**Pneumatic angular jaw gripper for sprue removal**

**Who needs it and why**
- A firm that rents take-out robots to injection moulding shops.
- The gripper takes the sprue from the open mould and drops it over a granulator.
- Units change hands often, get knocked and are seldom looked after.

**What it must do**
- Hold sprues of 3 to 20 mm diameter, centred within 0.5 mm of the mounting axis.
- Open to at least 22 mm at the jaws' tips.
- Grip with at least 80 N per jaw, 30 mm from its hinge, at 6 bar.
- Carry 1 kg.
- Close in 0.02 s once air arrives.
- Open by itself when the air is vented.

**Size and mass**
- At most 50 mm wide, 30 mm deep and 140 mm long in any jaw position.
- Jaws reach at least 25 mm past the body.
- At most 180 g.

**Fits to**
- Tooling clamp for a 20 mm h9 shank, 23 mm long.
- Lock nut on an M17 x 1 end, 10 mm long.
- G1/8 air fitting.
- Brackets on M5 threads in the body.
- One air hose from a 3/2 valve on the robot. No cable is available.

**Conditions**
- Filtered air at 6 bar, 8 bar at most.
- Up to 60 °C beside the mould, with plastic dust.
- Two million cycles without greasing or new parts.
- The rental depot must be able to change jaws and seals with hand tools and a vice.

**Making it**
- 1,500 a year.
- The maker is a small machine shop. It has no moulding or casting tools, and one person assembles at a bench.

## Design

**What sets the piston size**

The hardest grip case is with the jaws almost shut, where the lever is shortest and the return spring pushes back hardest. The brief asks for 80 N at 30 mm, or 2.4 N m per jaw. The spring takes another 0.55 N m. With a 17 mm lever, each piston must give (2400 + 546) / 17 = 173 N before friction.

At 6 bar a 20 mm bore gives 0.6 × 314 = 188 N. An 18 mm bore gives 153 N and leaves (153 × 17 − 546) / 30 = 68 N of grip, which fails. So the bore is 20 mm. At 8 bar the piston gives 251 N, and the structure is sized for that.

**Cylinder across the body, or along it**

One piston along the shank could spread the jaw tails with a wedge. The 30 mm depth limit allows a bore of about 24 mm, or 271 N. With a 1:2 wedge and friction of 0.15, each tail gets 271 / (2 × tan 35°) = 193 N, much like the cross cylinder. But the wedge needs 10.6 mm of stroke to move each tail 5.3 mm, which lengthens the body, and its faces slide about 12 mm under load in plastic dust. A piston that pushes straight on a tail slides less than 3 mm against it.

I choose two pistons back to back in one cross bore. Air between them drives them apart, each pushes its own jaw tail, and their thrusts on the body balance. A 1.6 mm web separates the cylinders and stops the pistons when the jaws are open.

**The jaw as a lever**

Each jaw turns on a 4 mm dowel, 9 mm off the axis. The piston's flat nose meets a 4.5 mm round on the tail, 19.5 mm below the pivot when open and 17 mm when closed. A swing of 16.6° takes 5.3 mm of piston stroke.

The jaws are 7075-T6, 12 mm thick. Halfway down the tail they are about 4.5 mm deep: 251 × 9.5 / 40 mm³ = 60 MPa at 8 bar. The spring pocket cuts deepest into the arm. Counting only the 5.3 mm behind it, less the screw hole, 3.8 N m over 33 mm³ gives 115 MPa. Both are far below the alloy's yield of about 500 MPa; fatigue at the screw hole has to be tested.

At full pressure a pivot carries about 250 N from the piston, 140 N from a sprue in the middle of the jaw and 43 N from the spring. Over 12 × 4 mm that is 9 MPa, so the hard-anodised hole runs greased on the dowel without a bush.

**Keeping the sprue on the axis**

With one fixed jaw, the sprue's centre would shift by 8.5 mm between the 3 mm and 20 mm sizes. Two free jaws on one air line would let the one with less friction arrive first. So the jaws must be geared.

Each has a lug that reaches across to the other. Half the lug's width is an upper gear tooth and half a lower one, so one jaw part serves both sides. Backlash of 0.1 mm at 9 mm radius lets a sprue 41 mm up wander by half of 0.1 × 41 / 9, or 0.23 mm.

**Teeth for thick and thin sprues**

Fourteen hooked teeth line each jaw. Their undersides slope 17° when open, so they stand square to the pull when closed. Nine sit on a concave bow and five finer ones near the tip. Closed, the bow still leaves a window of nearly 10 mm, so thinner sprues must lie in the fine teeth, about 41 mm above the pivots.

**Opening without air**

With one hose and a 3/2 valve, a spring must open the jaws. A single spring between them, above the pivots, serves both. It is 9.3 mm across, of 1.3 mm wire, and gives 43 N open and 65 N closed. That puts 43 × 7.4 / 19.5 = 16 N on each piston at the end of opening. I estimate greased seal drag at 2 to 5 N and dry drag near 11 N.

The pockets tilt 15°, so the seats face each other almost squarely when the load is highest. The points of two M5 set screws keep the spring captive. Wire stress when closed is 8 × 65 × 8 / (π × 1.3³) = 603 MPa before curvature and the arching at every stroke are counted, so the spring is shot-peened.

**Sealing a cylinder that has a slot in it**

The tails need a 12.2 mm slot that opens into both mouths of the bore. A bridge 24 mm long stays in the middle and roofs the seals' whole run. Over that run it is at least 1.5 mm thick. At 8 bar, 0.8 × 12.2² / 8 over 0.375 mm² gives 40 MPa. Beyond the bridge the roof is relieved, so seal lips pass the slot's edges at assembly.

The pistons are acetal, which can't score the bore. Their 0.15 mm clearance about halves at 60 °C. Each carries a 20 × 14 nitrile cup seal.

**Air, shank and joint**

Air enters the G1/8 port, rises through a 4 mm airway and crosses the flange inside an O-ring. A 2.5 mm drilling then cuts through the web into both cylinders. There is no other hose and no cable. Four M3 screws hold the flange, and a pilot locates it. Cap heads would keep a wide clamp off the last 3 mm of the shank, so the screws are countersunk, flush in the 4 mm flange.

**How each piece is made**

At 1,500 a year and without moulds, the main pieces are cut from stock.
- Body: 6061-T6, milled from flat bar and clear anodised. The bore, slot and dowel holes all suit straight tools.
- Shank: 6061-T6, turned, with its flange milled, and clear anodised.
- Jaws: milled, with pocket and gripping teeth cut on angle fixtures, then black hard anodised.
- Pistons: turned from rod in two chuckings.
- Pivot cover: 2 mm 5052 sheet, laser-cut, countersunk and black anodised.
- Spring: coiled, ground, peened and preset.

Dowels, screws, seals, O-ring and the non-return valve packed with each gripper are bought.

**Assembly and depot service**

The sealed pistons go in from the sides. Each jaw already holds its set screw. The left jaw follows, then its dowel from the front, then the spring. The right jaw is pushed in against 43 N until teeth and cam bottom, which brings its hole within 0.2 mm of the second dowel's line. The cover closes over both dowels with one screw. The shank and O-ring go on last.

For service, the cover comes off and a punch through the 2.5 mm rear holes drives the dowels out. Jaws and pistons then leave sideways.

**Check against the brief**

- Sprues of 3 to 20 mm: to be tested, above all thin ones.
- Centring within 0.5 mm: 0.23 mm from backlash, about 0.3 mm estimated with pivot play; to be tested.
- Opening of 22 mm: met, 24.8 mm at the narrowest fine tooth.
- Grip of 80 N: 88 N before friction and about 81 N estimated after it. The margin is thin, and each 0.1 bar held back by the non-return valve described below takes 0.01 × 314 × 17 / 30 = 1.8 N. So I specify one that opens at 0.05 bar or less, which takes 0.9 N and leaves about 80 N; to be tested with it fitted. If it falls short, the bore or the tail's lever must grow.
- Payload of 1 kg: to be tested, above all in fast robot moves. At 41 mm the grip is about 59 N per jaw, so a still load hanging along the axis needs friction of 9.8 / 118 = 0.08.
- Closing in 0.02 s: to be tested with the robot's valve and hose, and the non-return valve fitted.
- Opening when vented: the spring's least 16 N stands against an estimated 11 N of dry drag; to be tested on worn, dusty units. The same feature drops the sprue if air fails. So each gripper is packed with a bought non-return valve, which the depot fits ahead of the robot's 3/2 valve before hire. It keeps the jaws shut when the supply fails; how long it holds has to be tested. A stop or a burst hose still drops the sprue, so the robot's fence must enclose its whole path to the granulator, and the instructions in the box must make that a condition of use. Whether the fences do so is still to be asked of the buyer.
- Size: met, 41.6 × 25 × 118 mm. The greatest width comes when closed, as the tails stand 3.3 mm out of each side and need free room.
- Reach of 25 mm: met, 30.2 mm open and 29.7 mm closed.
- Mass of 180 g: met on an estimate of 150 g.
- Clamp, lock nut and G1/8: met, with the shank at 19.97 mm inside h9's 19.948 to 20 mm, and even a wide clamp can use the shank's whole 23 mm. The stud has 8.5 mm of thread and a 1.5 mm relief.
- M5 threads: met. The middle one sits 0.5 mm above its neighbours, which a three-hole bracket must allow for; the buyer has yet to say whether theirs do.
- 8 bar: met for body and jaws against yield, on the stresses above. Fatigue at the jaws' screw holes has to be worked out with the notch and tested; the pistons' noses are to be tested. Each unit is leak-tested.
- 60 °C: met for piston clearance, as 0.15 − 19.85 × 40 × 0.000087 leaves 0.08 mm. Creep of the acetal noses and the seals' life are to be tested at that heat.
- Dust and two million cycles: to be tested. The slot is open to dust, the spring depends on its peening, and the cam presses on acetal at a peak of about 75 MPa. A worn pivot hole means a new jaw, which the brief rules out within that life; if the test shows such wear, the jaw needs a bush.
- Knocks: not shown; a blow on the open jaws' tips has to be worked out for dowels and gear teeth, and tested.
- Depot service: met in layout with a hex key, screwdriver, punch and vice; driving out the dowels, which sit 0.01 to 0.03 mm tight, is to be tried.
- 1,500 a year without moulds or castings: met in method; machine hours and the one assembler's hours are not costed, and must be before release.

design.py (build123d, millimetres) builds the pieces and their assembly, and ends with product, the parts list, where each made piece names the folder of its shop programs. Its other words: bodies: what moves as one, the first standing still; joins: how the copies of a body hold; joints: a tree, each at 0 in the pose drawn; stops: copies that meet at the end of a range; couples: gears, screws, belts and cables; followers: pushed along until they touch; springs: their two ends; order: each copy with the way it comes from, and how far; show: about six seconds of the product at work; stands: false if it is held, hung or bolted down; mounted: what a wall, door or bench holds; yearly: how many are made in a year; spec: the ratings, loads, sizes and flows of such a product; drives: what moves each axis; tools: tool points with their payload.

FILE: design.py
"""Single-acting pneumatic angular sprue gripper on a 20 mm clamping shank.

Air between two pistons in a cross bore pushes the jaws' tails apart and closes the jaws; a spring opens them.
The jaws are geared together, so that they close on the shank's axis.
"""
from math import acos, asin, atan, atan2, cos, degrees, hypot, pi, radians, sin, tan

from build123d import *


# Threads: major diameter, pitch, tap drill
M3, M3_PITCH, M3_DRILL = 3, 0.5, 2.5
M5, M5_PITCH, M5_DRILL = 5, 0.8, 4.2
M3_CLEARANCE = 3.4
M3_SINK_D, M3_HEAD_D, M3_HEAD_H = 5.6, 5.3, 1.65  # countersunk, ISO 7046
DRILL_POINT = 140
EDGE_BREAK = 0.3
M3_MOUTH, M5_MOUTH = 0.1, 0.15  # chamfers beyond the major diameter

# Body; heights count from its bottom face
BODY_W, BODY_D, BODY_H = 35, 25, 51
CROWN_R = 14
SHOULDER_H, SHOULDER_R = 44.5, 12
STEP = 3  # the crown stands back from each broad face
EDGE_R, ROOT_R = 2, 1
BORE_D, BORE_Z, BORE_CHAMFER = 20, 19.3, 0.5
WEB = 1.6  # wall between the two cylinders and the pistons' open stop
SLOT_W = 12.2  # leaves the jaws 0.15 of side play after anodising
BRIDGE_X, BRIDGE_Z = 12, 30.8  # the slot's floor: it roofs the seals' whole run
ROOF_D, ROOF_LIFT = 18.6, 0.6  # under the slot the bore's roof is relieved, so that the seal's lip passes clear of the slot's edges
ROOF_LEAD = 20  # the relief runs out under the bridge at this angle, and leads the lip into the cylinder
ROOF_Z, ROOF_RUN = BORE_Z + (BORE_D - ROOF_D) / 2 + ROOF_LIFT, ROOF_LIFT / tan(radians(ROOF_LEAD))
PIVOT_X, PIVOT_Z = 9, 36  # under the cover
PIN_D, PIN_L, PIN_END_PLAY = 4, 20, 0.2  # ISO 8734 dowel
PIN_HOLE = 3.98  # reamed H7: the m6 dowel is 0.01 to 0.03 tight in both cheeks
PIN_DRILL, PIN_RUN_OUT, PUNCH_D = 3.8, 0.6, 2.5  # stepped rear hole to drive the dowel out
MOUNT_X, MOUNT_Z = 8.5, 5.5  # M5 mounting threads
MOUNT_THREAD = 8  # from both faces
MIDDLE_MOUNT_Z = 6
MIDDLE_MOUNT_DRILL = 9.3  # the middle one is blind, and ends short of the air feed
FEED_D, FEED_DEPTH = 2.5, 13  # cuts through the web into both cylinders
RECESS_D, RECESS_DEPTH = 10, 1.5  # takes the shank's pilot
BOLT_X, BOLT_Y = 14, 9
BOLT_L, BOLT_THREAD, BOLT_DRILL = 10, 7, 8.5

# Pivot cover and its pocket
POCKET_TOP, POCKET_BOTTOM, POCKET_FOOT = 39.9, 27.1, 11.6  # the sides rise from the foot at 45 degrees
POCKET_TOP_R, POCKET_FOOT_R = 3.6, 6
COVER_T = 2  # deep enough for the countersunk head
COVER_GAP, POCKET_CHAMFER = 0.1, 0.15
COVER_SCREW_Z, COVER_SCREW_L = 31.7, 6
COVER_THREAD, COVER_DRILL = 5.5, 6.5  # below the pocket's floor

# Shank; heights count from its end
SHANK_D, SHANK_L = 20 - 0.03, 23  # 20 h9 after anodising, for the clamps of end-of-arm tooling
STUD_SIZE, STUD_PITCH, STUD_L = 17, 1, 10  # M17 x 1 for a lock nut
STUD_D = STUD_SIZE - 0.1  # within 6g
RELIEF_D, RELIEF_W = 15.6, 1.5
STUD_CHAMFER = 0.6
STUD_ROOT_W, STUD_DEPTH = STUD_PITCH / 4, 0.54 * STUD_PITCH  # ISO 68 profile
FLANGE_T = 4
FLANGE_Z = STUD_L + SHANK_L
BODY_Z = FLANGE_Z + FLANGE_T
PILOT_D, PILOT_H = RECESS_D - 0.1, RECESS_DEPTH - 0.1
ORING_BORE, ORING_CORD, ORING_GLAND = 5, 1.5, 1.2  # squeezed by a fifth
ORING_SEAT_D = ORING_BORE + 2 * ORING_CORD
ORING_SEAT_Z = BODY_Z + RECESS_DEPTH - ORING_GLAND
INLET_D, INLET_PITCH, INLET_DRILL = 9.728, 0.907, 8.8  # air inlet G1/8 to ISO 228
INLET_THREAD, INLET_DEPTH, AIRWAY_D = 8, 11, 4

# Jaw, open; x runs outward and z upward from its pivot
JAW_T, JAW_EDGE = 12, 0.2
JAW_HOLE = 4.1  # reamed, then hard anodised: it runs greased on the dowel with 0.07 of play
FACE_X = -4.2  # the inner face, below the ramp
TAIL_Z, TAIL_TOE_R, TAIL_HEEL_R = -24.3, 0.8, 2.5  # the tail's end
NECK_X, NECK_Z, INSIDE_R = 3.8, -4.2, 2.2  # the tail's inner side, clear of the bridge
CAM_X, CAM_Z, CAM_R = 1.5, -19.5, 4.5  # crest of the round that bears across the piston's flat nose
CAM_FROM, CAM_TO = 140, 190  # its arc
LUG_X, LUG_TOP, LUG_FOOT, LUG_R = -10, 3.2, -1.6, 0.6  # the lug that reaches across to the other jaw
# Each half of the lug's width is one involute gear tooth: one lies over the other jaw's, and one under it
PRESSURE_ANGLE, BACKLASH = 25, 0.1  # on a pitch circle through the gripper's axis
MESH_ANGLE, MESH_GAP = 6, 0.3  # the flanks stand so far above the line of the pivots; room between the halves
BACK_X, BACK_R = 10.4, 90  # where the back's two slopes meet, level with the pivot
BACK_SLOPE, TAIL_SLOPE = 2.3, 12
TIP_X, TIP_Z, TIP_SLOPE, TIP_R = 4.4, 45.2, 14, 2.5
RAMP_Z, RAMP_R = 15.7, 1.5  # where the ramp leaves the inner face
RAMP_RUN_OUT = 2.5  # the ramp's last stretch is cut with the teeth
BOW_R, BOW_X, BOW_Z = 19, 4.55, 32.6  # the concave line of the coarse teeth, and its deepest point
COARSE_TEETH, COARSE_PITCH, BOW_START = 9, 2, -35  # the lowest tooth's angle on the bow
FINE_PITCH, FINE_LEANS = 1.5, (9, 9, 3, 3, -15)  # lean from tooth to tooth; the last stands back, so that the last two close together
TOOTH_LAND, TOOTH_HOOK, GULLET_ANGLE = 0.2, 17, 60
GRIP_Z = 41  # the last fine teeth hold sprues of 3 to 20 mm; the bow holds those from 10 mm
SCREW_X, SCREW_Z = 9.8, 6  # the spring screw's outer face
SCREW_L, DOG_D, DOG_L = 10, 3.5, 2.5  # ISO 4028 M5: its point stands in the spring's end and keeps it in its pocket
SEAT_TILT = 15  # screw and pocket rise inward, so that the two seats face each other squarely under the highest load
SEAT_D, SEAT_X = 10, 4.7  # the pocket's flat floor takes the spring's whole end
SEAT_FLARES = (2, -8)  # its roof flares clear of the arched coils, and its lower wall leads the spring in
SEAT_Z = SCREW_Z + (SCREW_X - SEAT_X) * tan(radians(SEAT_TILT))
SEAT_REACH = 12  # from the floor to beyond the inner face

# Return spring: 43 N open and 65 N closed, or 16 to 32 N on each piston against its seal.
# Music wire, shot-peened because it arches and straightens at every stroke; 4.6 mm clear of solid, and too short to buckle
SPRING_OD, SPRING_WIRE, SPRING_COILS, SPRING_FREE = 9.3, 1.3, 12, 36.5
SPRING_SPAN = 2 * (PIVOT_X + SEAT_X)  # its working length with the jaws open, between the middles of its seats
SPRING_RISE = 0.9  # open, it arches upward: it is drawn straight and this much higher, between its seats' lower edges
SPRING_L = round(SPRING_SPAN - (SPRING_OD - 2 * SPRING_RISE) * tan(radians(SEAT_TILT)), 1)

# Piston, of acetal so that its lands can't score the bore; lengths count from the web
PISTON_D = BORE_D - 0.15  # leaves 0.07 of play at 60 C
BOSS_D, BOSS_H = 8, 0.4  # keeps an air gap behind the piston
GROOVE_D, GROOVE_FROM, GROOVE_W = 14, 1.4, 2.8  # for a 20 x 14 pneumatic piston cup seal
SKIRT_END, NOSE_D = 8.3, 12
PISTON_L = PIVOT_X + CAM_X - WEB / 2
SEAL_W, SEAL_HEEL, SEAL_LIP, SEAL_FLARE = 2.55, 1.1, 0.5, 0.2  # lips toward the web, squeezed by 12%

BAR, MOST_BAR = 6, 8
PISTON_FORCE = BAR / 10 * pi * BORE_D**2 / 4
CLOSING_TIME = 0.02
GRIP, GRIP_ARM = 80, 30  # least newtons at that distance from the pivot, after spring and friction
PAYLOAD = 1

ON_BASE = (Align.CENTER, Align.CENTER, Align.MIN)
HANGING = (Align.CENTER, Align.CENTER, Align.MAX)
FRONT = Plane.XZ.offset(BODY_D / 2)
REAR = Plane(origin=(0, BODY_D / 2, 0), x_dir=(-1, 0, 0), z_dir=(0, 1, 0))
BOTTOM = Plane(origin=(0, 0, 0), z_dir=(0, 0, -1), x_dir=(1, 0, 0))
SEAT = Plane(origin=(SEAT_X, 0, SEAT_Z), x_dir=(0, 0, 1), z_dir=(-1, 0, 0)).rotated((0, SEAT_TILT, 0))
PIVOTS = [(side * PIVOT_X, PIVOT_Z) for side in (1, -1)]
MOUNTS = [(side * MOUNT_X, MOUNT_Z) for side in (1, -1)]
BOLTS = [(x * BOLT_X, y * BOLT_Y) for x, y in ((1, 1), (-1, 1), (-1, -1), (1, -1))]
PIN_DEPTH = COVER_T + PIN_END_PLAY + PIN_L


def point_length(d):
    return d / 2 / tan(radians(DRILL_POINT / 2))


def drilled(steps, mouth=EDGE_BREAK, point=True):
    """The room of a hole along -z: (diameter, depth) steps, a chamfered mouth, and the last drill's point."""
    r = steps[0][0] / 2
    outline, top = [(0, 0), (r + mouth, 0)], -mouth
    for d, depth in steps:
        outline += [(d / 2, top), (d / 2, -depth)]
        top = -depth
    outline.append((0, top - point * point_length(steps[-1][0])))
    with BuildPart(mode=Mode.PRIVATE) as room:
        with BuildSketch(Plane.XZ):
            Polygon(*dict.fromkeys(outline), align=None)
        revolve(axis=Axis.Z)
    return room.part


def arch_corners(height, radius):
    """The body's outline as (x, z, corner radius)."""
    return [(-BODY_W / 2, 0, 0), (-BODY_W / 2, height, radius), (BODY_W / 2, height, radius), (BODY_W / 2, 0, 0)]


def cover_corners(gap):
    """The outline of the cover's pocket, drawn in by gap."""
    top, bottom = POCKET_TOP - gap, POCKET_BOTTOM + gap
    foot = POCKET_FOOT / 2 - gap * tan(radians(22.5))
    wide = foot + top - bottom
    return [(-foot, bottom, POCKET_FOOT_R - gap), (-wide, top, POCKET_TOP_R - gap), (wide, top, POCKET_TOP_R - gap), (foot, bottom, POCKET_FOOT_R - gap)]


def outline_face(corners):
    """A face inside (x, y, corner radius) points."""
    with BuildSketch(mode=Mode.PRIVATE) as sketch:
        with BuildLine():
            FilletPolyline(*[(x, y) for x, y, _ in corners], radius=[r for _, _, r in corners], close=True)
        make_face()
    return sketch.sketch


def root_section(angle):
    """A section of the blend between shoulder and crown, at that angle round the shoulder's corner."""
    out = Vector(cos(radians(angle)), 0, sin(radians(angle)))
    ball = Vector(BODY_W / 2 - SHOULDER_R, 0, SHOULDER_H - SHOULDER_R) + out * (SHOULDER_R + ROOT_R)
    spoke = Vector(ball.X - BODY_W / 2 + CROWN_R, 0, max(ball.Z - BODY_H + CROWN_R, 0))
    lean = asin(max(spoke.length - CROWN_R + EDGE_R, 0) / (EDGE_R + ROOT_R))
    up = spoke.normalized() * sin(lean) + Vector(0, cos(lean), 0)
    ball += Vector(0, BODY_D / 2 - STEP - EDGE_R + (EDGE_R + ROOT_R) * cos(lean), 0)
    reach, buried, middle = ROOT_R + 0.01, ROOT_R + 0.4, (out + up).normalized()
    arc = Edge.make_three_point_arc(ball - out * reach, ball - middle * reach, ball - up * reach)
    back = [ball - up * reach, ball - up * buried, ball - middle * (buried / middle.dot(out)), ball - out * buried, ball - out * reach]
    return Face(Wire([arc, *(Edge.make_line(a, b) for a, b in zip(back, back[1:]))]))


def make_body():
    with BuildPart() as blend:
        loft([root_section(angle) for angle in range(6, 91, 4)])
        extrude(root_section(90), amount=BODY_W / 2 - SHOULDER_R, dir=(-1, 0, 0))
        mirror(about=Plane.YZ)
    slabs = []
    for height, radius, depth in ((SHOULDER_H, SHOULDER_R, BODY_D), (BODY_H, CROWN_R, BODY_D - 2 * STEP)):
        with BuildPart() as slab:
            with BuildSketch(Plane.XZ):
                add(outline_face(arch_corners(height, radius)))
            extrude(amount=depth / 2, both=True)
            fillet([e for e in slab.edges() if abs(e.center().Y) > 1 and e.center().Z > 1], EDGE_R)
        slabs.append(slab.part)

    with BuildPart() as body:
        add(slabs)
        chamfer(body.faces().sort_by(Axis.Z)[0].edges(), EDGE_BREAK)
        add(blend.part)
        add(blend.part.mirror(Plane.XZ))
        # The two cylinders, and the slot that runs down into their mouths
        for side in (1, -1):
            with Locations(Plane(origin=(side * BODY_W / 2, 0, BORE_Z), z_dir=(side, 0, 0))):
                add(drilled([(BORE_D, (BODY_W - WEB) / 2)], BORE_CHAMFER, point=False), mode=Mode.SUBTRACT)
            with Locations(Plane(origin=(side * BRIDGE_X, 0, ROOF_Z), z_dir=(side, 0, 0))):
                Cylinder(ROOF_D / 2, BODY_W / 2, align=ON_BASE, mode=Mode.SUBTRACT)
                Cone(ROOF_D / 2 - 2 * ROOF_LIFT, ROOF_D / 2, 2 * ROOF_RUN, align=HANGING, mode=Mode.SUBTRACT)
        with BuildSketch(Plane.XZ):
            with Locations((0, BORE_Z)):
                Rectangle(2 * BODY_W, BODY_H, align=(Align.CENTER, Align.MIN))
            Rectangle(2 * BRIDGE_X, BRIDGE_Z, align=(Align.CENTER, Align.MIN), mode=Mode.SUBTRACT)
        extrude(amount=SLOT_W / 2, both=True, mode=Mode.SUBTRACT)
        # Cover pocket, with the dowel holes and the screw's thread in its floor
        with BuildSketch(FRONT):
            add(outline_face(cover_corners(0)))
        extrude(amount=-COVER_T, mode=Mode.SUBTRACT)
        chamfer(body.faces().sort_by(Axis.Y)[0].inner_wires()[0].edges(), POCKET_CHAMFER)
        with Locations(FRONT.offset(-COVER_T)):
            with Locations(*PIVOTS):
                seat = PIN_DEPTH - COVER_T
                add(drilled([(PIN_HOLE, seat), (PIN_DRILL, seat + PIN_RUN_OUT)]), mode=Mode.SUBTRACT)
            with Locations((0, COVER_SCREW_Z)):
                add(drilled([(M3, COVER_THREAD), (M3_DRILL, COVER_DRILL)], M3_MOUTH), mode=Mode.SUBTRACT)
        with Locations(REAR), Locations(*PIVOTS):
            add(drilled([(PUNCH_D, BODY_D - PIN_DEPTH)]), mode=Mode.SUBTRACT)
        # Mounting threads
        with Locations(FRONT, REAR), Locations(*MOUNTS):
            add(drilled([(M5, MOUNT_THREAD), (M5_DRILL, BODY_D / 2)], M5_MOUTH), mode=Mode.SUBTRACT)
        with Locations(FRONT), Locations((0, MIDDLE_MOUNT_Z)):
            add(drilled([(M5, MOUNT_THREAD), (M5_DRILL, MIDDLE_MOUNT_DRILL)], M5_MOUTH), mode=Mode.SUBTRACT)
        # Bottom face: pilot recess, air feed and flange threads
        with Locations(BOTTOM):
            add(drilled([(RECESS_D, RECESS_DEPTH), (FEED_D, FEED_DEPTH)]), mode=Mode.SUBTRACT)
            with Locations(*BOLTS):
                add(drilled([(M3, BOLT_THREAD), (M3_DRILL, BOLT_DRILL)], M3_MOUTH), mode=Mode.SUBTRACT)
    return body.part


def thread_turn():
    """One turn of the stud's right-handed groove."""
    root, crest = STUD_D / 2 - STUD_DEPTH, STUD_D / 2 + 0.05
    half = STUD_ROOT_W / 2 + (crest - root) * tan(radians(30))
    with BuildPart(mode=Mode.PRIVATE) as groove:
        with BuildLine() as path:
            Helix(STUD_PITCH, STUD_PITCH, STUD_D / 2)
        with BuildSketch(Plane.XZ):
            Polygon((root, STUD_ROOT_W / 2), (root, -STUD_ROOT_W / 2), (crest, -half), (crest, half), align=None)
        sweep(path=path.line, is_frenet=True)
    return groove.part


def make_shank():
    groove = thread_turn()
    with BuildPart() as shank:
        with BuildSketch(Plane.XY.offset(FLANGE_Z)):
            RectangleRounded(BODY_W, BODY_D, EDGE_R)
        extrude(amount=FLANGE_T)
        chamfer(shank.edges().filter_by(Axis.Z, reverse=True), EDGE_BREAK)
        top, c = BODY_Z + PILOT_H, EDGE_BREAK
        with BuildSketch(Plane.XZ):
            Polygon(
                (0, 0), (STUD_D / 2 - STUD_CHAMFER, 0), (STUD_D / 2, STUD_CHAMFER), (STUD_D / 2, STUD_L - RELIEF_W),
                (RELIEF_D / 2, STUD_L - RELIEF_W), (RELIEF_D / 2, STUD_L), (SHANK_D / 2 - c, STUD_L), (SHANK_D / 2, STUD_L + c),
                (SHANK_D / 2, BODY_Z), (PILOT_D / 2, BODY_Z), (PILOT_D / 2, top - c), (PILOT_D / 2 - c, top), (0, top), align=None)
        revolve(axis=Axis.Z)
        for turn in range(-1, STUD_L // STUD_PITCH - 1):
            with Locations((0, 0, turn * STUD_PITCH)):
                add(groove, mode=Mode.SUBTRACT)
        with Locations(BOTTOM):
            add(drilled([(INLET_D, INLET_THREAD), (INLET_DRILL, INLET_DEPTH)]), mode=Mode.SUBTRACT)
        with Locations((0, 0, top)):
            add(drilled([(ORING_SEAT_D, top - ORING_SEAT_Z), (AIRWAY_D, top)], 0), mode=Mode.SUBTRACT)
        # Countersunk from below, so that a wide clamp can reach the flange
        with Locations(BOTTOM.offset(-FLANGE_Z)), Locations(*BOLTS):
            add(drilled([(M3_CLEARANCE, FLANGE_T)], (M3_SINK_D - M3_CLEARANCE) / 2, point=False), mode=Mode.SUBTRACT)
    return shank.part


def meeting(a, a_angle, b, b_angle):
    """Where the line through a at a_angle meets that through b at b_angle."""
    s, t = radians(a_angle), radians(b_angle)
    run = ((b[0] - a[0]) * sin(t) - (b[1] - a[1]) * cos(t)) / sin(t - s)
    return a[0] + run * cos(s), a[1] + run * sin(s)


def toward(point, angle, length):
    return point[0] + length * cos(radians(angle)), point[1] + length * sin(radians(angle))


def on_bow(run):
    """The point of the teeth's concave line that lies so far above the lowest tooth."""
    return toward((BOW_X - BOW_R, BOW_Z), BOW_START + degrees(run / BOW_R), BOW_R)


# Each tooth's land as (lower edge, upper edge), from the ramp up to the nose, and the gullet's root under it
LANDS = [(on_bow(k * COARSE_PITCH - TOOTH_LAND), on_bow(k * COARSE_PITCH)) for k in range(COARSE_TEETH)]
BOW_END = LANDS[-1][1]
for lean in FINE_LEANS:
    LANDS.append(tuple(toward(LANDS[-1][1], 90 + lean, FINE_PITCH - less) for less in (TOOTH_LAND, 0)))
FINE_MIDDLE, FINE_END, NOSE = (LANDS[k][1] for k in (-4, -2, -1))
FLANK = GULLET_ANGLE - TOOTH_HOOK  # the slope of each tooth's upper flank, and of the ramp
GULLETS = [meeting(below, FLANK, land[0], -TOOTH_HOOK) for below, land in zip([(FACE_X, RAMP_Z)] + [land[1] for land in LANDS], LANDS)]

CAM_CENTRE = (CAM_X + CAM_R, CAM_Z)


def stroke(swing):
    """How far a piston moves to turn its jaw by that angle."""
    return round(CAM_CENTRE[0] * (cos(radians(swing)) - 1) - CAM_Z * sin(radians(swing)), 2)


def mesh_cut(way):
    """What is cut from half of the lug to leave a tooth: the lug's top (way 1) or its foot (way -1).

    Three points of the flank from its tip to the base circle, then the end of the root's round, and the end of the wall.
    """
    base, pitch_roll = PIVOT_X * cos(radians(PRESSURE_ANGLE)), tan(radians(PRESSURE_ANGLE))

    def flank(radius):
        roll = tan(acos(base / radius))
        thinning = degrees(roll - atan(roll) - pitch_roll + radians(PRESSURE_ANGLE) + BACKLASH / 2 / PIVOT_X)
        return toward((0, 0), 180 - MESH_ANGLE + way * thinning, radius)

    tip, middle, foot = flank(0.5 - LUG_X), flank(PIVOT_X), flank(base + 0.1)
    root = (foot[0] + INSIDE_R, foot[1] + way * INSIDE_R)
    return tip, middle, foot, root, (root[0], root[1] + way * INSIDE_R)


# The jaws close until their tips meet
SWING = round(min(degrees(atan2(x, z) + asin(PIVOT_X / hypot(x, z))) for _, (x, z) in LANDS), 2)
STROKE = stroke(SWING)
CAM_TOP, CAM_FOOT = toward(CAM_CENTRE, CAM_FROM, CAM_R), toward(CAM_CENTRE, CAM_TO, CAM_R)

# The jaw before its teeth are cut, as (x, z, corner radius), clockwise from the bow's top to its foot
JAW_CORNERS = {
    "bow end": (*BOW_END, 0),
    "fine middle": (*FINE_MIDDLE, 0),
    "fine end": (*FINE_END, 0),
    "nose": (*NOSE, 0),
    "tip": (TIP_X, TIP_Z, 0),
    "brow": (*meeting((TIP_X, TIP_Z), -TIP_SLOPE, (BACK_X, 0), 90 + BACK_SLOPE), TIP_R),
    "back": (BACK_X, 0, BACK_R),
    "heel": (BACK_X + TAIL_Z * tan(radians(TAIL_SLOPE)), TAIL_Z, TAIL_HEEL_R),
    "toe": (*meeting(CAM_FOOT, CAM_TO + 90, (0, TAIL_Z), 0), TAIL_TOE_R),
    "cam": (*meeting(CAM_FOOT, CAM_TO + 90, CAM_TOP, CAM_FROM + 90), CAM_R),
    "waist": (*meeting(CAM_TOP, CAM_FROM + 90, (NECK_X, 0), 90), INSIDE_R),
    "neck": (NECK_X, NECK_Z, INSIDE_R),
    "lug heel": (*meeting((LUG_X, LUG_FOOT), -SWING, (0, NECK_Z), 0), 0),
    "lug foot": (LUG_X, LUG_FOOT, LUG_R),
    "lug top": (LUG_X, LUG_TOP, LUG_R),
    "lug root": (FACE_X, LUG_TOP, INSIDE_R),
    "ramp": (FACE_X, RAMP_Z, RAMP_R),
    "run-out": (*toward(GULLETS[0], FLANK, -RAMP_RUN_OUT), 0),
    "bow start": (*LANDS[0][0], 0),
}


def make_jaw():
    with BuildPart() as jaw:
        with BuildSketch(Plane.XZ):
            with BuildLine():
                corners = list(JAW_CORNERS.values())
                FilletPolyline(*[(x, z) for x, z, _ in corners], radius=[r for _, _, r in corners[1:-1]])
                RadiusArc(LANDS[0][0], BOW_END, -BOW_R)
            make_face()
        extrude(amount=JAW_T / 2, both=True)
        chamfer([e for e in jaw.edges() if abs(e.center().Y) > 1], JAW_EDGE)
        # Hooked teeth
        with BuildSketch(Plane.XZ):
            with Locations(*GULLETS):
                Polygon((0, 0), toward((0, 0), 180 - TOOTH_HOOK, RAMP_RUN_OUT), toward((0, 0), 180 + FLANK, RAMP_RUN_OUT), align=None)
        extrude(amount=JAW_T, both=True, mode=Mode.SUBTRACT)
        with Locations(Plane.XZ.offset(JAW_T / 2), Plane.XZ.offset(-JAW_T / 2).reverse()):
            add(drilled([(JAW_HOLE, JAW_T / 2)], point=False), mode=Mode.SUBTRACT)
        # The gear teeth, one from each side
        for way in (1, -1):
            tip, middle, foot, root, wall = mesh_cut(way)
            with BuildSketch(Plane.XZ.offset(-way * JAW_T / 2)):
                with BuildLine():
                    ThreePointArc(tip, middle, foot)
                    RadiusArc(foot, root, -way * INSIDE_R)
                    Polyline(root, wall, (tip[0], wall[1]), tip)
                make_face()
            extrude(amount=(JAW_T + MESH_GAP) / 2, dir=(0, -way, 0), mode=Mode.SUBTRACT)
        # Spring pocket, and the thread of the screw in its floor
        for flare in SEAT_FLARES:
            with BuildSketch(SEAT):
                Circle(SEAT_D / 2)
            extrude(amount=SEAT_REACH, dir=SEAT.z_dir.rotate(Axis.Y, flare), mode=Mode.SUBTRACT)
        with BuildSketch(Plane.XZ):
            Polygon((SEAT_X, SEAT_Z), *(toward((SEAT_X, SEAT_Z), 180 - SEAT_TILT - flare, SEAT_REACH) for flare in SEAT_FLARES), align=None)
        extrude(amount=SEAT_D / 2, both=True, mode=Mode.SUBTRACT)
        with Locations(SEAT):
            Cylinder(M5 / 2, BACK_X, align=HANGING, mode=Mode.SUBTRACT)
    return jaw.part


def make_piston():
    r, c, groove_to = PISTON_D / 2, EDGE_BREAK, GROOVE_FROM + GROOVE_W
    with BuildPart() as piston:
        with BuildSketch(Plane.XZ):
            Polygon(
                (0, PISTON_L), (0, 0), (BOSS_D / 2, 0), (BOSS_D / 2 + BOSS_H, BOSS_H), (r - c, BOSS_H), (r, BOSS_H + c),
                (r, GROOVE_FROM), (GROOVE_D / 2, GROOVE_FROM), (GROOVE_D / 2, groove_to), (r, groove_to),
                (r, SKIRT_END - c), (r - c, SKIRT_END), (NOSE_D / 2, SKIRT_END), (NOSE_D / 2, PISTON_L - c), (NOSE_D / 2 - c, PISTON_L), align=None)
        revolve(axis=Axis.Z)
    return piston.part


def make_cover():
    with BuildPart() as cover:
        with BuildSketch():
            with Locations((0, -COVER_SCREW_Z)):
                add(outline_face(cover_corners(COVER_GAP)))
        extrude(amount=COVER_T)
        with Locations((0, 0, COVER_T)):
            CounterSinkHole(M3_CLEARANCE / 2, M3_SINK_D / 2, counter_sink_angle=90)
    return cover.part


def make_spring():
    with BuildPart() as spring:
        with BuildSketch():
            Circle(SPRING_OD / 2)
            Circle(SPRING_OD / 2 - SPRING_WIRE, mode=Mode.SUBTRACT)
        extrude(amount=SPRING_L)
    return spring.part


def make_seal():
    """Drawn free: both lips stand proud of the groove's room and press on bore and piston."""
    inner, outer, lips = GROOVE_D / 2, BORE_D / 2, SEAL_W - SEAL_HEEL
    heel = outer - SEAL_FLARE  # only the lip touches the bore
    with BuildPart() as seal:
        with BuildSketch(Plane.XZ):
            Polygon(
                (inner - SEAL_FLARE, 0), (inner - SEAL_FLARE + SEAL_LIP, 0), (inner + 1, lips), (outer - 1, lips),
                (outer + SEAL_FLARE - SEAL_LIP, 0), (outer + SEAL_FLARE, 0), (heel, lips), (heel, SEAL_W), (inner, SEAL_W), (inner, lips), align=None)
        revolve(axis=Axis.Z)
    return seal.part


def make_oring():
    with BuildPart() as ring:
        Torus((ORING_BORE + ORING_CORD) / 2, ORING_CORD / 2)
    return ring.part


def make_dowel():
    r, lead = PIN_D / 2, 0.63  # ISO 8734
    end = r - lead * tan(radians(15))
    with BuildPart() as dowel:
        with BuildSketch(Plane.XZ):
            Polygon((0, 0), (end, 0), (r, lead), (r, PIN_L - lead), (end, PIN_L), (0, PIN_L), align=None)
        revolve(axis=Axis.Z)
    return dowel.part


def make_set_screw():
    key, mouth = 2.5, 3.1  # ISO 4028 M5
    with BuildPart() as screw:
        Cylinder(M5 / 2, SCREW_L - DOG_L, align=HANGING)
        Cylinder(DOG_D / 2, SCREW_L, align=HANGING)
        chamfer([e for e in screw.edges().filter_by(GeomType.CIRCLE) if e.radius > DOG_D / 2 + 0.1 or e.center().Z < 0.1 - SCREW_L], EDGE_BREAK)
        with BuildSketch():
            RegularPolygon(key / 2, 6, major_radius=False)
        extrude(amount=-2, mode=Mode.SUBTRACT)
        Cone(0, mouth / 2, mouth / 2, align=HANGING, mode=Mode.SUBTRACT)
    return screw.part


def make_countersunk_screw(length):
    cross, arm, core, deep = 3.2, 0.8, 2.6, 1.8  # ISO 7046 M3, recess H1
    with BuildPart() as screw:
        with BuildSketch(Plane.XZ):
            Polygon((0, 0), (0, -length), (M3 / 2 - EDGE_BREAK, -length), (M3 / 2, EDGE_BREAK - length),
                    (M3 / 2, (M3 - M3_HEAD_D) / 2), (M3_HEAD_D / 2, 0), align=None)
        revolve(axis=Axis.Z)
        for plane in (Plane.XZ, Plane.YZ):
            with BuildSketch(plane):
                Polygon((-cross / 2, 0), (-arm / 2, -deep), (arm / 2, -deep), (cross / 2, 0), align=None)
            extrude(amount=arm / 2, both=True, mode=Mode.SUBTRACT)
        with BuildSketch():
            RegularPolygon(core / 2, 4)
        extrude(amount=-deep * 2 / 3, taper=20, mode=Mode.SUBTRACT)
    return screw.part


PIVOT_LEVEL, BORE_LEVEL = BODY_Z + PIVOT_Z, BODY_Z + BORE_Z
SEAT_LEVEL = PIVOT_LEVEL + SEAT_Z
SIDES = [Location((0, 0, 0), (0, 0, turn)) for turn in (0, 180)]  # right, left
TO_SIDE, TO_FRONT = (0, 90, 0), (90, 0, 0)

if __name__ == "__main__":
    jaw, piston, seal, dowel = make_jaw(), make_piston(), make_seal(), make_dowel()
    flange_screw, spring_screw = make_countersunk_screw(BOLT_L), make_set_screw()
    assembly = Compound(children=[
        Location((0, 0, BODY_Z)) * make_body(),  # Body-1
        Location((0, 0, 0)) * make_shank(),  # Shank-1
        *[side * Location((PIVOT_X, 0, PIVOT_LEVEL)) * jaw for side in SIDES],  # Jaw
        *[side * Location((WEB / 2, 0, BORE_LEVEL), TO_SIDE) * piston for side in SIDES],  # Piston
        *[side * Location((WEB / 2 + GROOVE_FROM + GROOVE_W - SEAL_W, 0, BORE_LEVEL), TO_SIDE) * seal for side in SIDES],  # Piston seal
        *[Location((x, PIN_DEPTH - BODY_D / 2, PIVOT_LEVEL), TO_FRONT) * dowel for x, _ in PIVOTS],  # Pivot dowel
        Location((-SPRING_L / 2, 0, SEAT_LEVEL + SPRING_RISE), TO_SIDE) * make_spring(),  # Return spring-1
        *[side * Location((PIVOT_X + SCREW_X, 0, PIVOT_LEVEL + SCREW_Z), (0, 90 + SEAT_TILT, 0)) * spring_screw for side in SIDES],  # Spring screw
        Location((0, COVER_T - BODY_D / 2, BODY_Z + COVER_SCREW_Z), TO_FRONT) * make_cover(),  # Pivot cover-1
        Location((0, (M3_SINK_D - M3_HEAD_D - BODY_D) / 2, BODY_Z + COVER_SCREW_Z), (90, 0, 20)) * make_countersunk_screw(COVER_SCREW_L),  # Cover screw-1
        Location((0, 0, ORING_SEAT_Z + ORING_GLAND / 2)) * make_oring(),  # Flange O-ring-1
        *[Location((x, y, FLANGE_Z + (M3_SINK_D - M3_HEAD_D) / 2), (180, 0, 0)) * flange_screw for x, y in BOLTS],  # Flange screw
    ])


FLANGE_SCREWS = [f"Flange screw-{n}" for n in range(1, len(BOLTS) + 1)]
SCREW_WAY = toward((0, 0), -SEAT_TILT, 1)
CLOSED, OPEN = {"right piston": STROKE, "left piston": STROKE}, {"right piston": 0, "left piston": 0}


def tapped(d, pitch, start, end):
    return {"male": False, "d": d, "pitch": pitch, "from": list(start), "to": list(end)}


# Supply: air at 6 bar (8 at most) from the robot's 3/2 valve, through the shank's G1/8 inlet to both pistons.
# The robot's stop circuit vents that valve. The gripper has no electric part.
# A non-return valve, packed with the gripper, goes ahead of the 3/2 valve.
product = {
    "name": "Pneumatic angular sprue gripper with 20 mm shank",
    "yearly": 1500,
    "pieces": {
        "Body": {"folder": "body", "material": "aluminium 6061-T6", "finish": "aluminium"},
        "Shank": {"folder": "shank", "material": "aluminium 6061-T6", "finish": "aluminium", "threads": [
            {"male": True, "d": STUD_SIZE, "pitch": STUD_PITCH, "from": [0, 0, 0], "to": [0, 0, STUD_L - RELIEF_W]},
            tapped(INLET_D, INLET_PITCH, (0, 0, 0), (0, 0, INLET_THREAD))]},
        "Jaw": {"folder": "jaw", "material": "aluminium 7075-T6", "finish": "black anodised"},
        "Piston": {"folder": "piston", "material": "acetal (POM)", "finish": "black plastic"},
        "Pivot cover": {"folder": "pivot_cover", "material": "aluminium 5052-H32", "finish": "#302f34 anodised"},
        "Return spring": {"folder": "return_spring", "material": "spring steel", "finish": "blackened steel"},
        "Piston seal": {"bought": "pneumatic piston cup seal NBR 20 x 14 x 2.55", "material": "rubber NBR", "finish": "black rubber", "grams": 0.4},
        "Flange O-ring": {"bought": f"ORING {ORING_BORE}x{ORING_CORD}", "material": "rubber NBR", "finish": "black rubber"},
        "Pivot dowel": {"bought": "hardened and ground dowel pin ISO 8734 4 x 20, 60 HRC", "material": "bearing steel 100Cr6", "finish": "steel", "grams": 2},
        "Spring screw": {"bought": "dog point set screw ISO 4028 M5 x 10", "material": "stainless steel 304", "finish": "stainless steel", "grams": 1.2, "threads": [
            {"male": True, "d": M5, "pitch": M5_PITCH, "from": [0, 0, 0], "to": [0, 0, DOG_L - SCREW_L]}]},
        "Flange screw": {"bought": f"countersunk cross recess screw ISO 7046 M3 x {BOLT_L}", "material": "stainless steel 304", "finish": "stainless steel", "grams": 0.6, "threads": [
            {"male": True, "d": M3, "pitch": M3_PITCH, "from": [0, 0, -M3_HEAD_H], "to": [0, 0, -BOLT_L]}]},
        "Cover screw": {"bought": "countersunk cross recess screw ISO 7046 M3 x 6", "material": "steel", "finish": "nickel", "grams": 0.4, "threads": [
            {"male": True, "d": M3, "pitch": M3_PITCH, "from": [0, 0, -M3_HEAD_H], "to": [0, 0, -COVER_SCREW_L]}]},
    },
    "bodies": {
        "frame": ["Body-1", "Shank-1"],
        "right jaw": ["Jaw-1", "Spring screw-1"],
        "left jaw": ["Jaw-2", "Spring screw-2"],
        "right piston": ["Piston-1", "Piston seal-1"],
        "left piston": ["Piston-2", "Piston seal-2"],
    },
    "joins": [["Spring screw-1", "Jaw-1", "glue"], ["Spring screw-2", "Jaw-2", "glue"],
              *[[screw, "Body-1", "glue"] for screw in ("Cover screw-1", *FLANGE_SCREWS)],
              ["Pivot dowel-1", "Body-1", "press"], ["Pivot dowel-2", "Body-1", "press"]],
    "joints": [
        {"name": "right piston", "type": "slide", "on": "frame", "moves": "right piston", "at": [WEB / 2, 0, BORE_LEVEL], "axis": [1, 0, 0], "range": [0, STROKE]},
        {"name": "left piston", "type": "slide", "on": "frame", "moves": "left piston", "at": [-WEB / 2, 0, BORE_LEVEL], "axis": [-1, 0, 0], "range": [0, STROKE]},
        {"name": "right jaw", "type": "hinge", "on": "frame", "moves": "right jaw", "at": [PIVOT_X, 0, PIVOT_LEVEL], "axis": [0, -1, 0], "range": [0, SWING]},
        {"name": "left jaw", "type": "hinge", "on": "frame", "moves": "left jaw", "at": [-PIVOT_X, 0, PIVOT_LEVEL], "axis": [0, 1, 0], "range": [0, SWING]},
    ],
    # Each piston presses its own jaw, and the teeth on the lugs keep the two jaws in step
    "followers": [
        {"joint": "right jaw", "between": ["Jaw-1", "Piston-1"], "toward": -1},
        {"joint": "left jaw", "between": ["Jaw-2", "Piston-2"], "toward": -1},
    ],
    "couples": [{"follows": "left jaw", "drive": "right jaw", "ratio": 1, "between": ["Jaw-2", "Jaw-1"]}],
    "stops": [
        {"joint": "right piston", "at": 0, "between": ["Piston-1", "Body-1"]},
        {"joint": "left piston", "at": 0, "between": ["Piston-2", "Body-1"]},
        {"joint": "right jaw", "at": SWING, "between": ["Jaw-1", "Jaw-2"]},
    ],
    # One valve works both pistons, so the two drives are one commanded motion
    "drives": [
        {"joint": f"{side} piston", "by": ["Body-1", piston], "rated": round(PISTON_FORCE), "peak": round(PISTON_FORCE * MOST_BAR / BAR),
         "speed": round(STROKE / CLOSING_TIME), "brake": False} for side, piston in (("right", "Piston-1"), ("left", "Piston-2"))],
    "tools": [{"on": "Jaw-1", "at": [0, 0, PIVOT_LEVEL + GRIP_Z], "payload_kg": PAYLOAD}],  # both jaws carry it
    "springs": [{"copy": "Return spring-1", "from": ["left jaw", [-SPRING_SPAN / 2, 0, SEAT_LEVEL]], "to": ["right jaw", [SPRING_SPAN / 2, 0, SEAT_LEVEL]]}],
    # Seals, bores, cams, gear teeth, pivot holes and spring pockets are greased for life. The seals are stretched into their grooves.
    # The second jaw is pushed in against the spring until its teeth and its cam bottom: its hole then stands within 0.2 of the dowel's line
    "order": [
        {"put": ["Body-1"]},
        {"group": "right piston", "steps": [{"put": ["Piston-1"]}, {"put": ["Piston seal-1"], "from": [-1, 0, 0], "travel": 10}]},
        {"put": ["@right piston"], "from": [1, 0, 0], "travel": 25},
        {"group": "left piston", "steps": [{"put": ["Piston-2"]}, {"put": ["Piston seal-2"], "from": [1, 0, 0], "travel": 10}]},
        {"put": ["@left piston"], "from": [-1, 0, 0], "travel": 25},
        {"group": "left jaw", "steps": [{"put": ["Jaw-2"]}, {"put": ["Spring screw-2"], "from": [-SCREW_WAY[0], 0, SCREW_WAY[1]], "travel": 15}]},
        {"put": ["@left jaw"], "from": [-1, 0, 0], "travel": 25},
        {"put": ["Pivot dowel-2"], "from": [0, -1, 0], "travel": 30},
        {"put": ["Return spring-1"], "from": [1, 0, 0], "travel": 35},
        {"group": "right jaw", "steps": [{"put": ["Jaw-1"]}, {"put": ["Spring screw-1"], "from": [SCREW_WAY[0], 0, SCREW_WAY[1]], "travel": 15}]},
        {"put": ["@right jaw"], "from": [1, 0, 0], "travel": 25},
        {"put": ["Pivot dowel-1"], "from": [0, -1, 0], "travel": 30},
        {"put": ["Pivot cover-1"], "from": [0, -1, 0], "travel": 10},
        {"put": ["Cover screw-1"], "from": [0, -1, 0], "travel": 15},
        {"group": "shank", "steps": [{"put": ["Shank-1"]}, {"put": ["Flange O-ring-1"], "from": [0, 0, 1], "travel": 10}]},
        {"put": ["@shank"], "from": [0, 0, -1], "travel": 15},
        {"put": FLANGE_SCREWS, "from": [0, 0, -1], "travel": 15},
    ],
    "show": [{"move": pose, "seconds": seconds} for pose, seconds in ((CLOSED, 1.5), (CLOSED, 0.8), (OPEN, 1.5), (CLOSED, 0.5), (CLOSED, 1), (OPEN, 0.7))],
    "stands": False,
    "mounted": ["Shank-1"],
    "spec": {
        "grams": 150,
        "size": [38, BODY_D, 118],
        "mates": [["Shank-1", "G1/8"], ["Shank-1", "M17x1"], ["Body-1", "M5"]],
        "loads": [{"in": "Body-1", "bar": MOST_BAR},  # and the grip at that pressure, on each jaw's teeth
                  *[{"on": copy, "newtons": round(PISTON_FORCE * MOST_BAR / BAR * -CAM_Z / BOW_Z), "way": [side, 0, 0], "at": [side * (PIVOT_X + BOW_X), 0, PIVOT_LEVEL + BOW_Z]}
                    for copy, side in (("Jaw-1", 1), ("Jaw-2", -1))]],
        # Single-acting: the air's way ends behind each piston, and it leaves the way it came
        "flows": [{"of": "air", "bar": MOST_BAR, "in": [0, 0, 2], "out": [side * (WEB + BOSS_H) / 2, 0, BORE_LEVEL - BORE_D / 2 + 2]} for side in (1, -1)],
        "work": [{"drive": f"{side} piston", "by": "fluid", "out": f"{side} jaw", "travel": SWING, "newtons": GRIP * GRIP_ARM, "rated": round(PISTON_FORCE)} for side in ("right", "left")],
    },
}
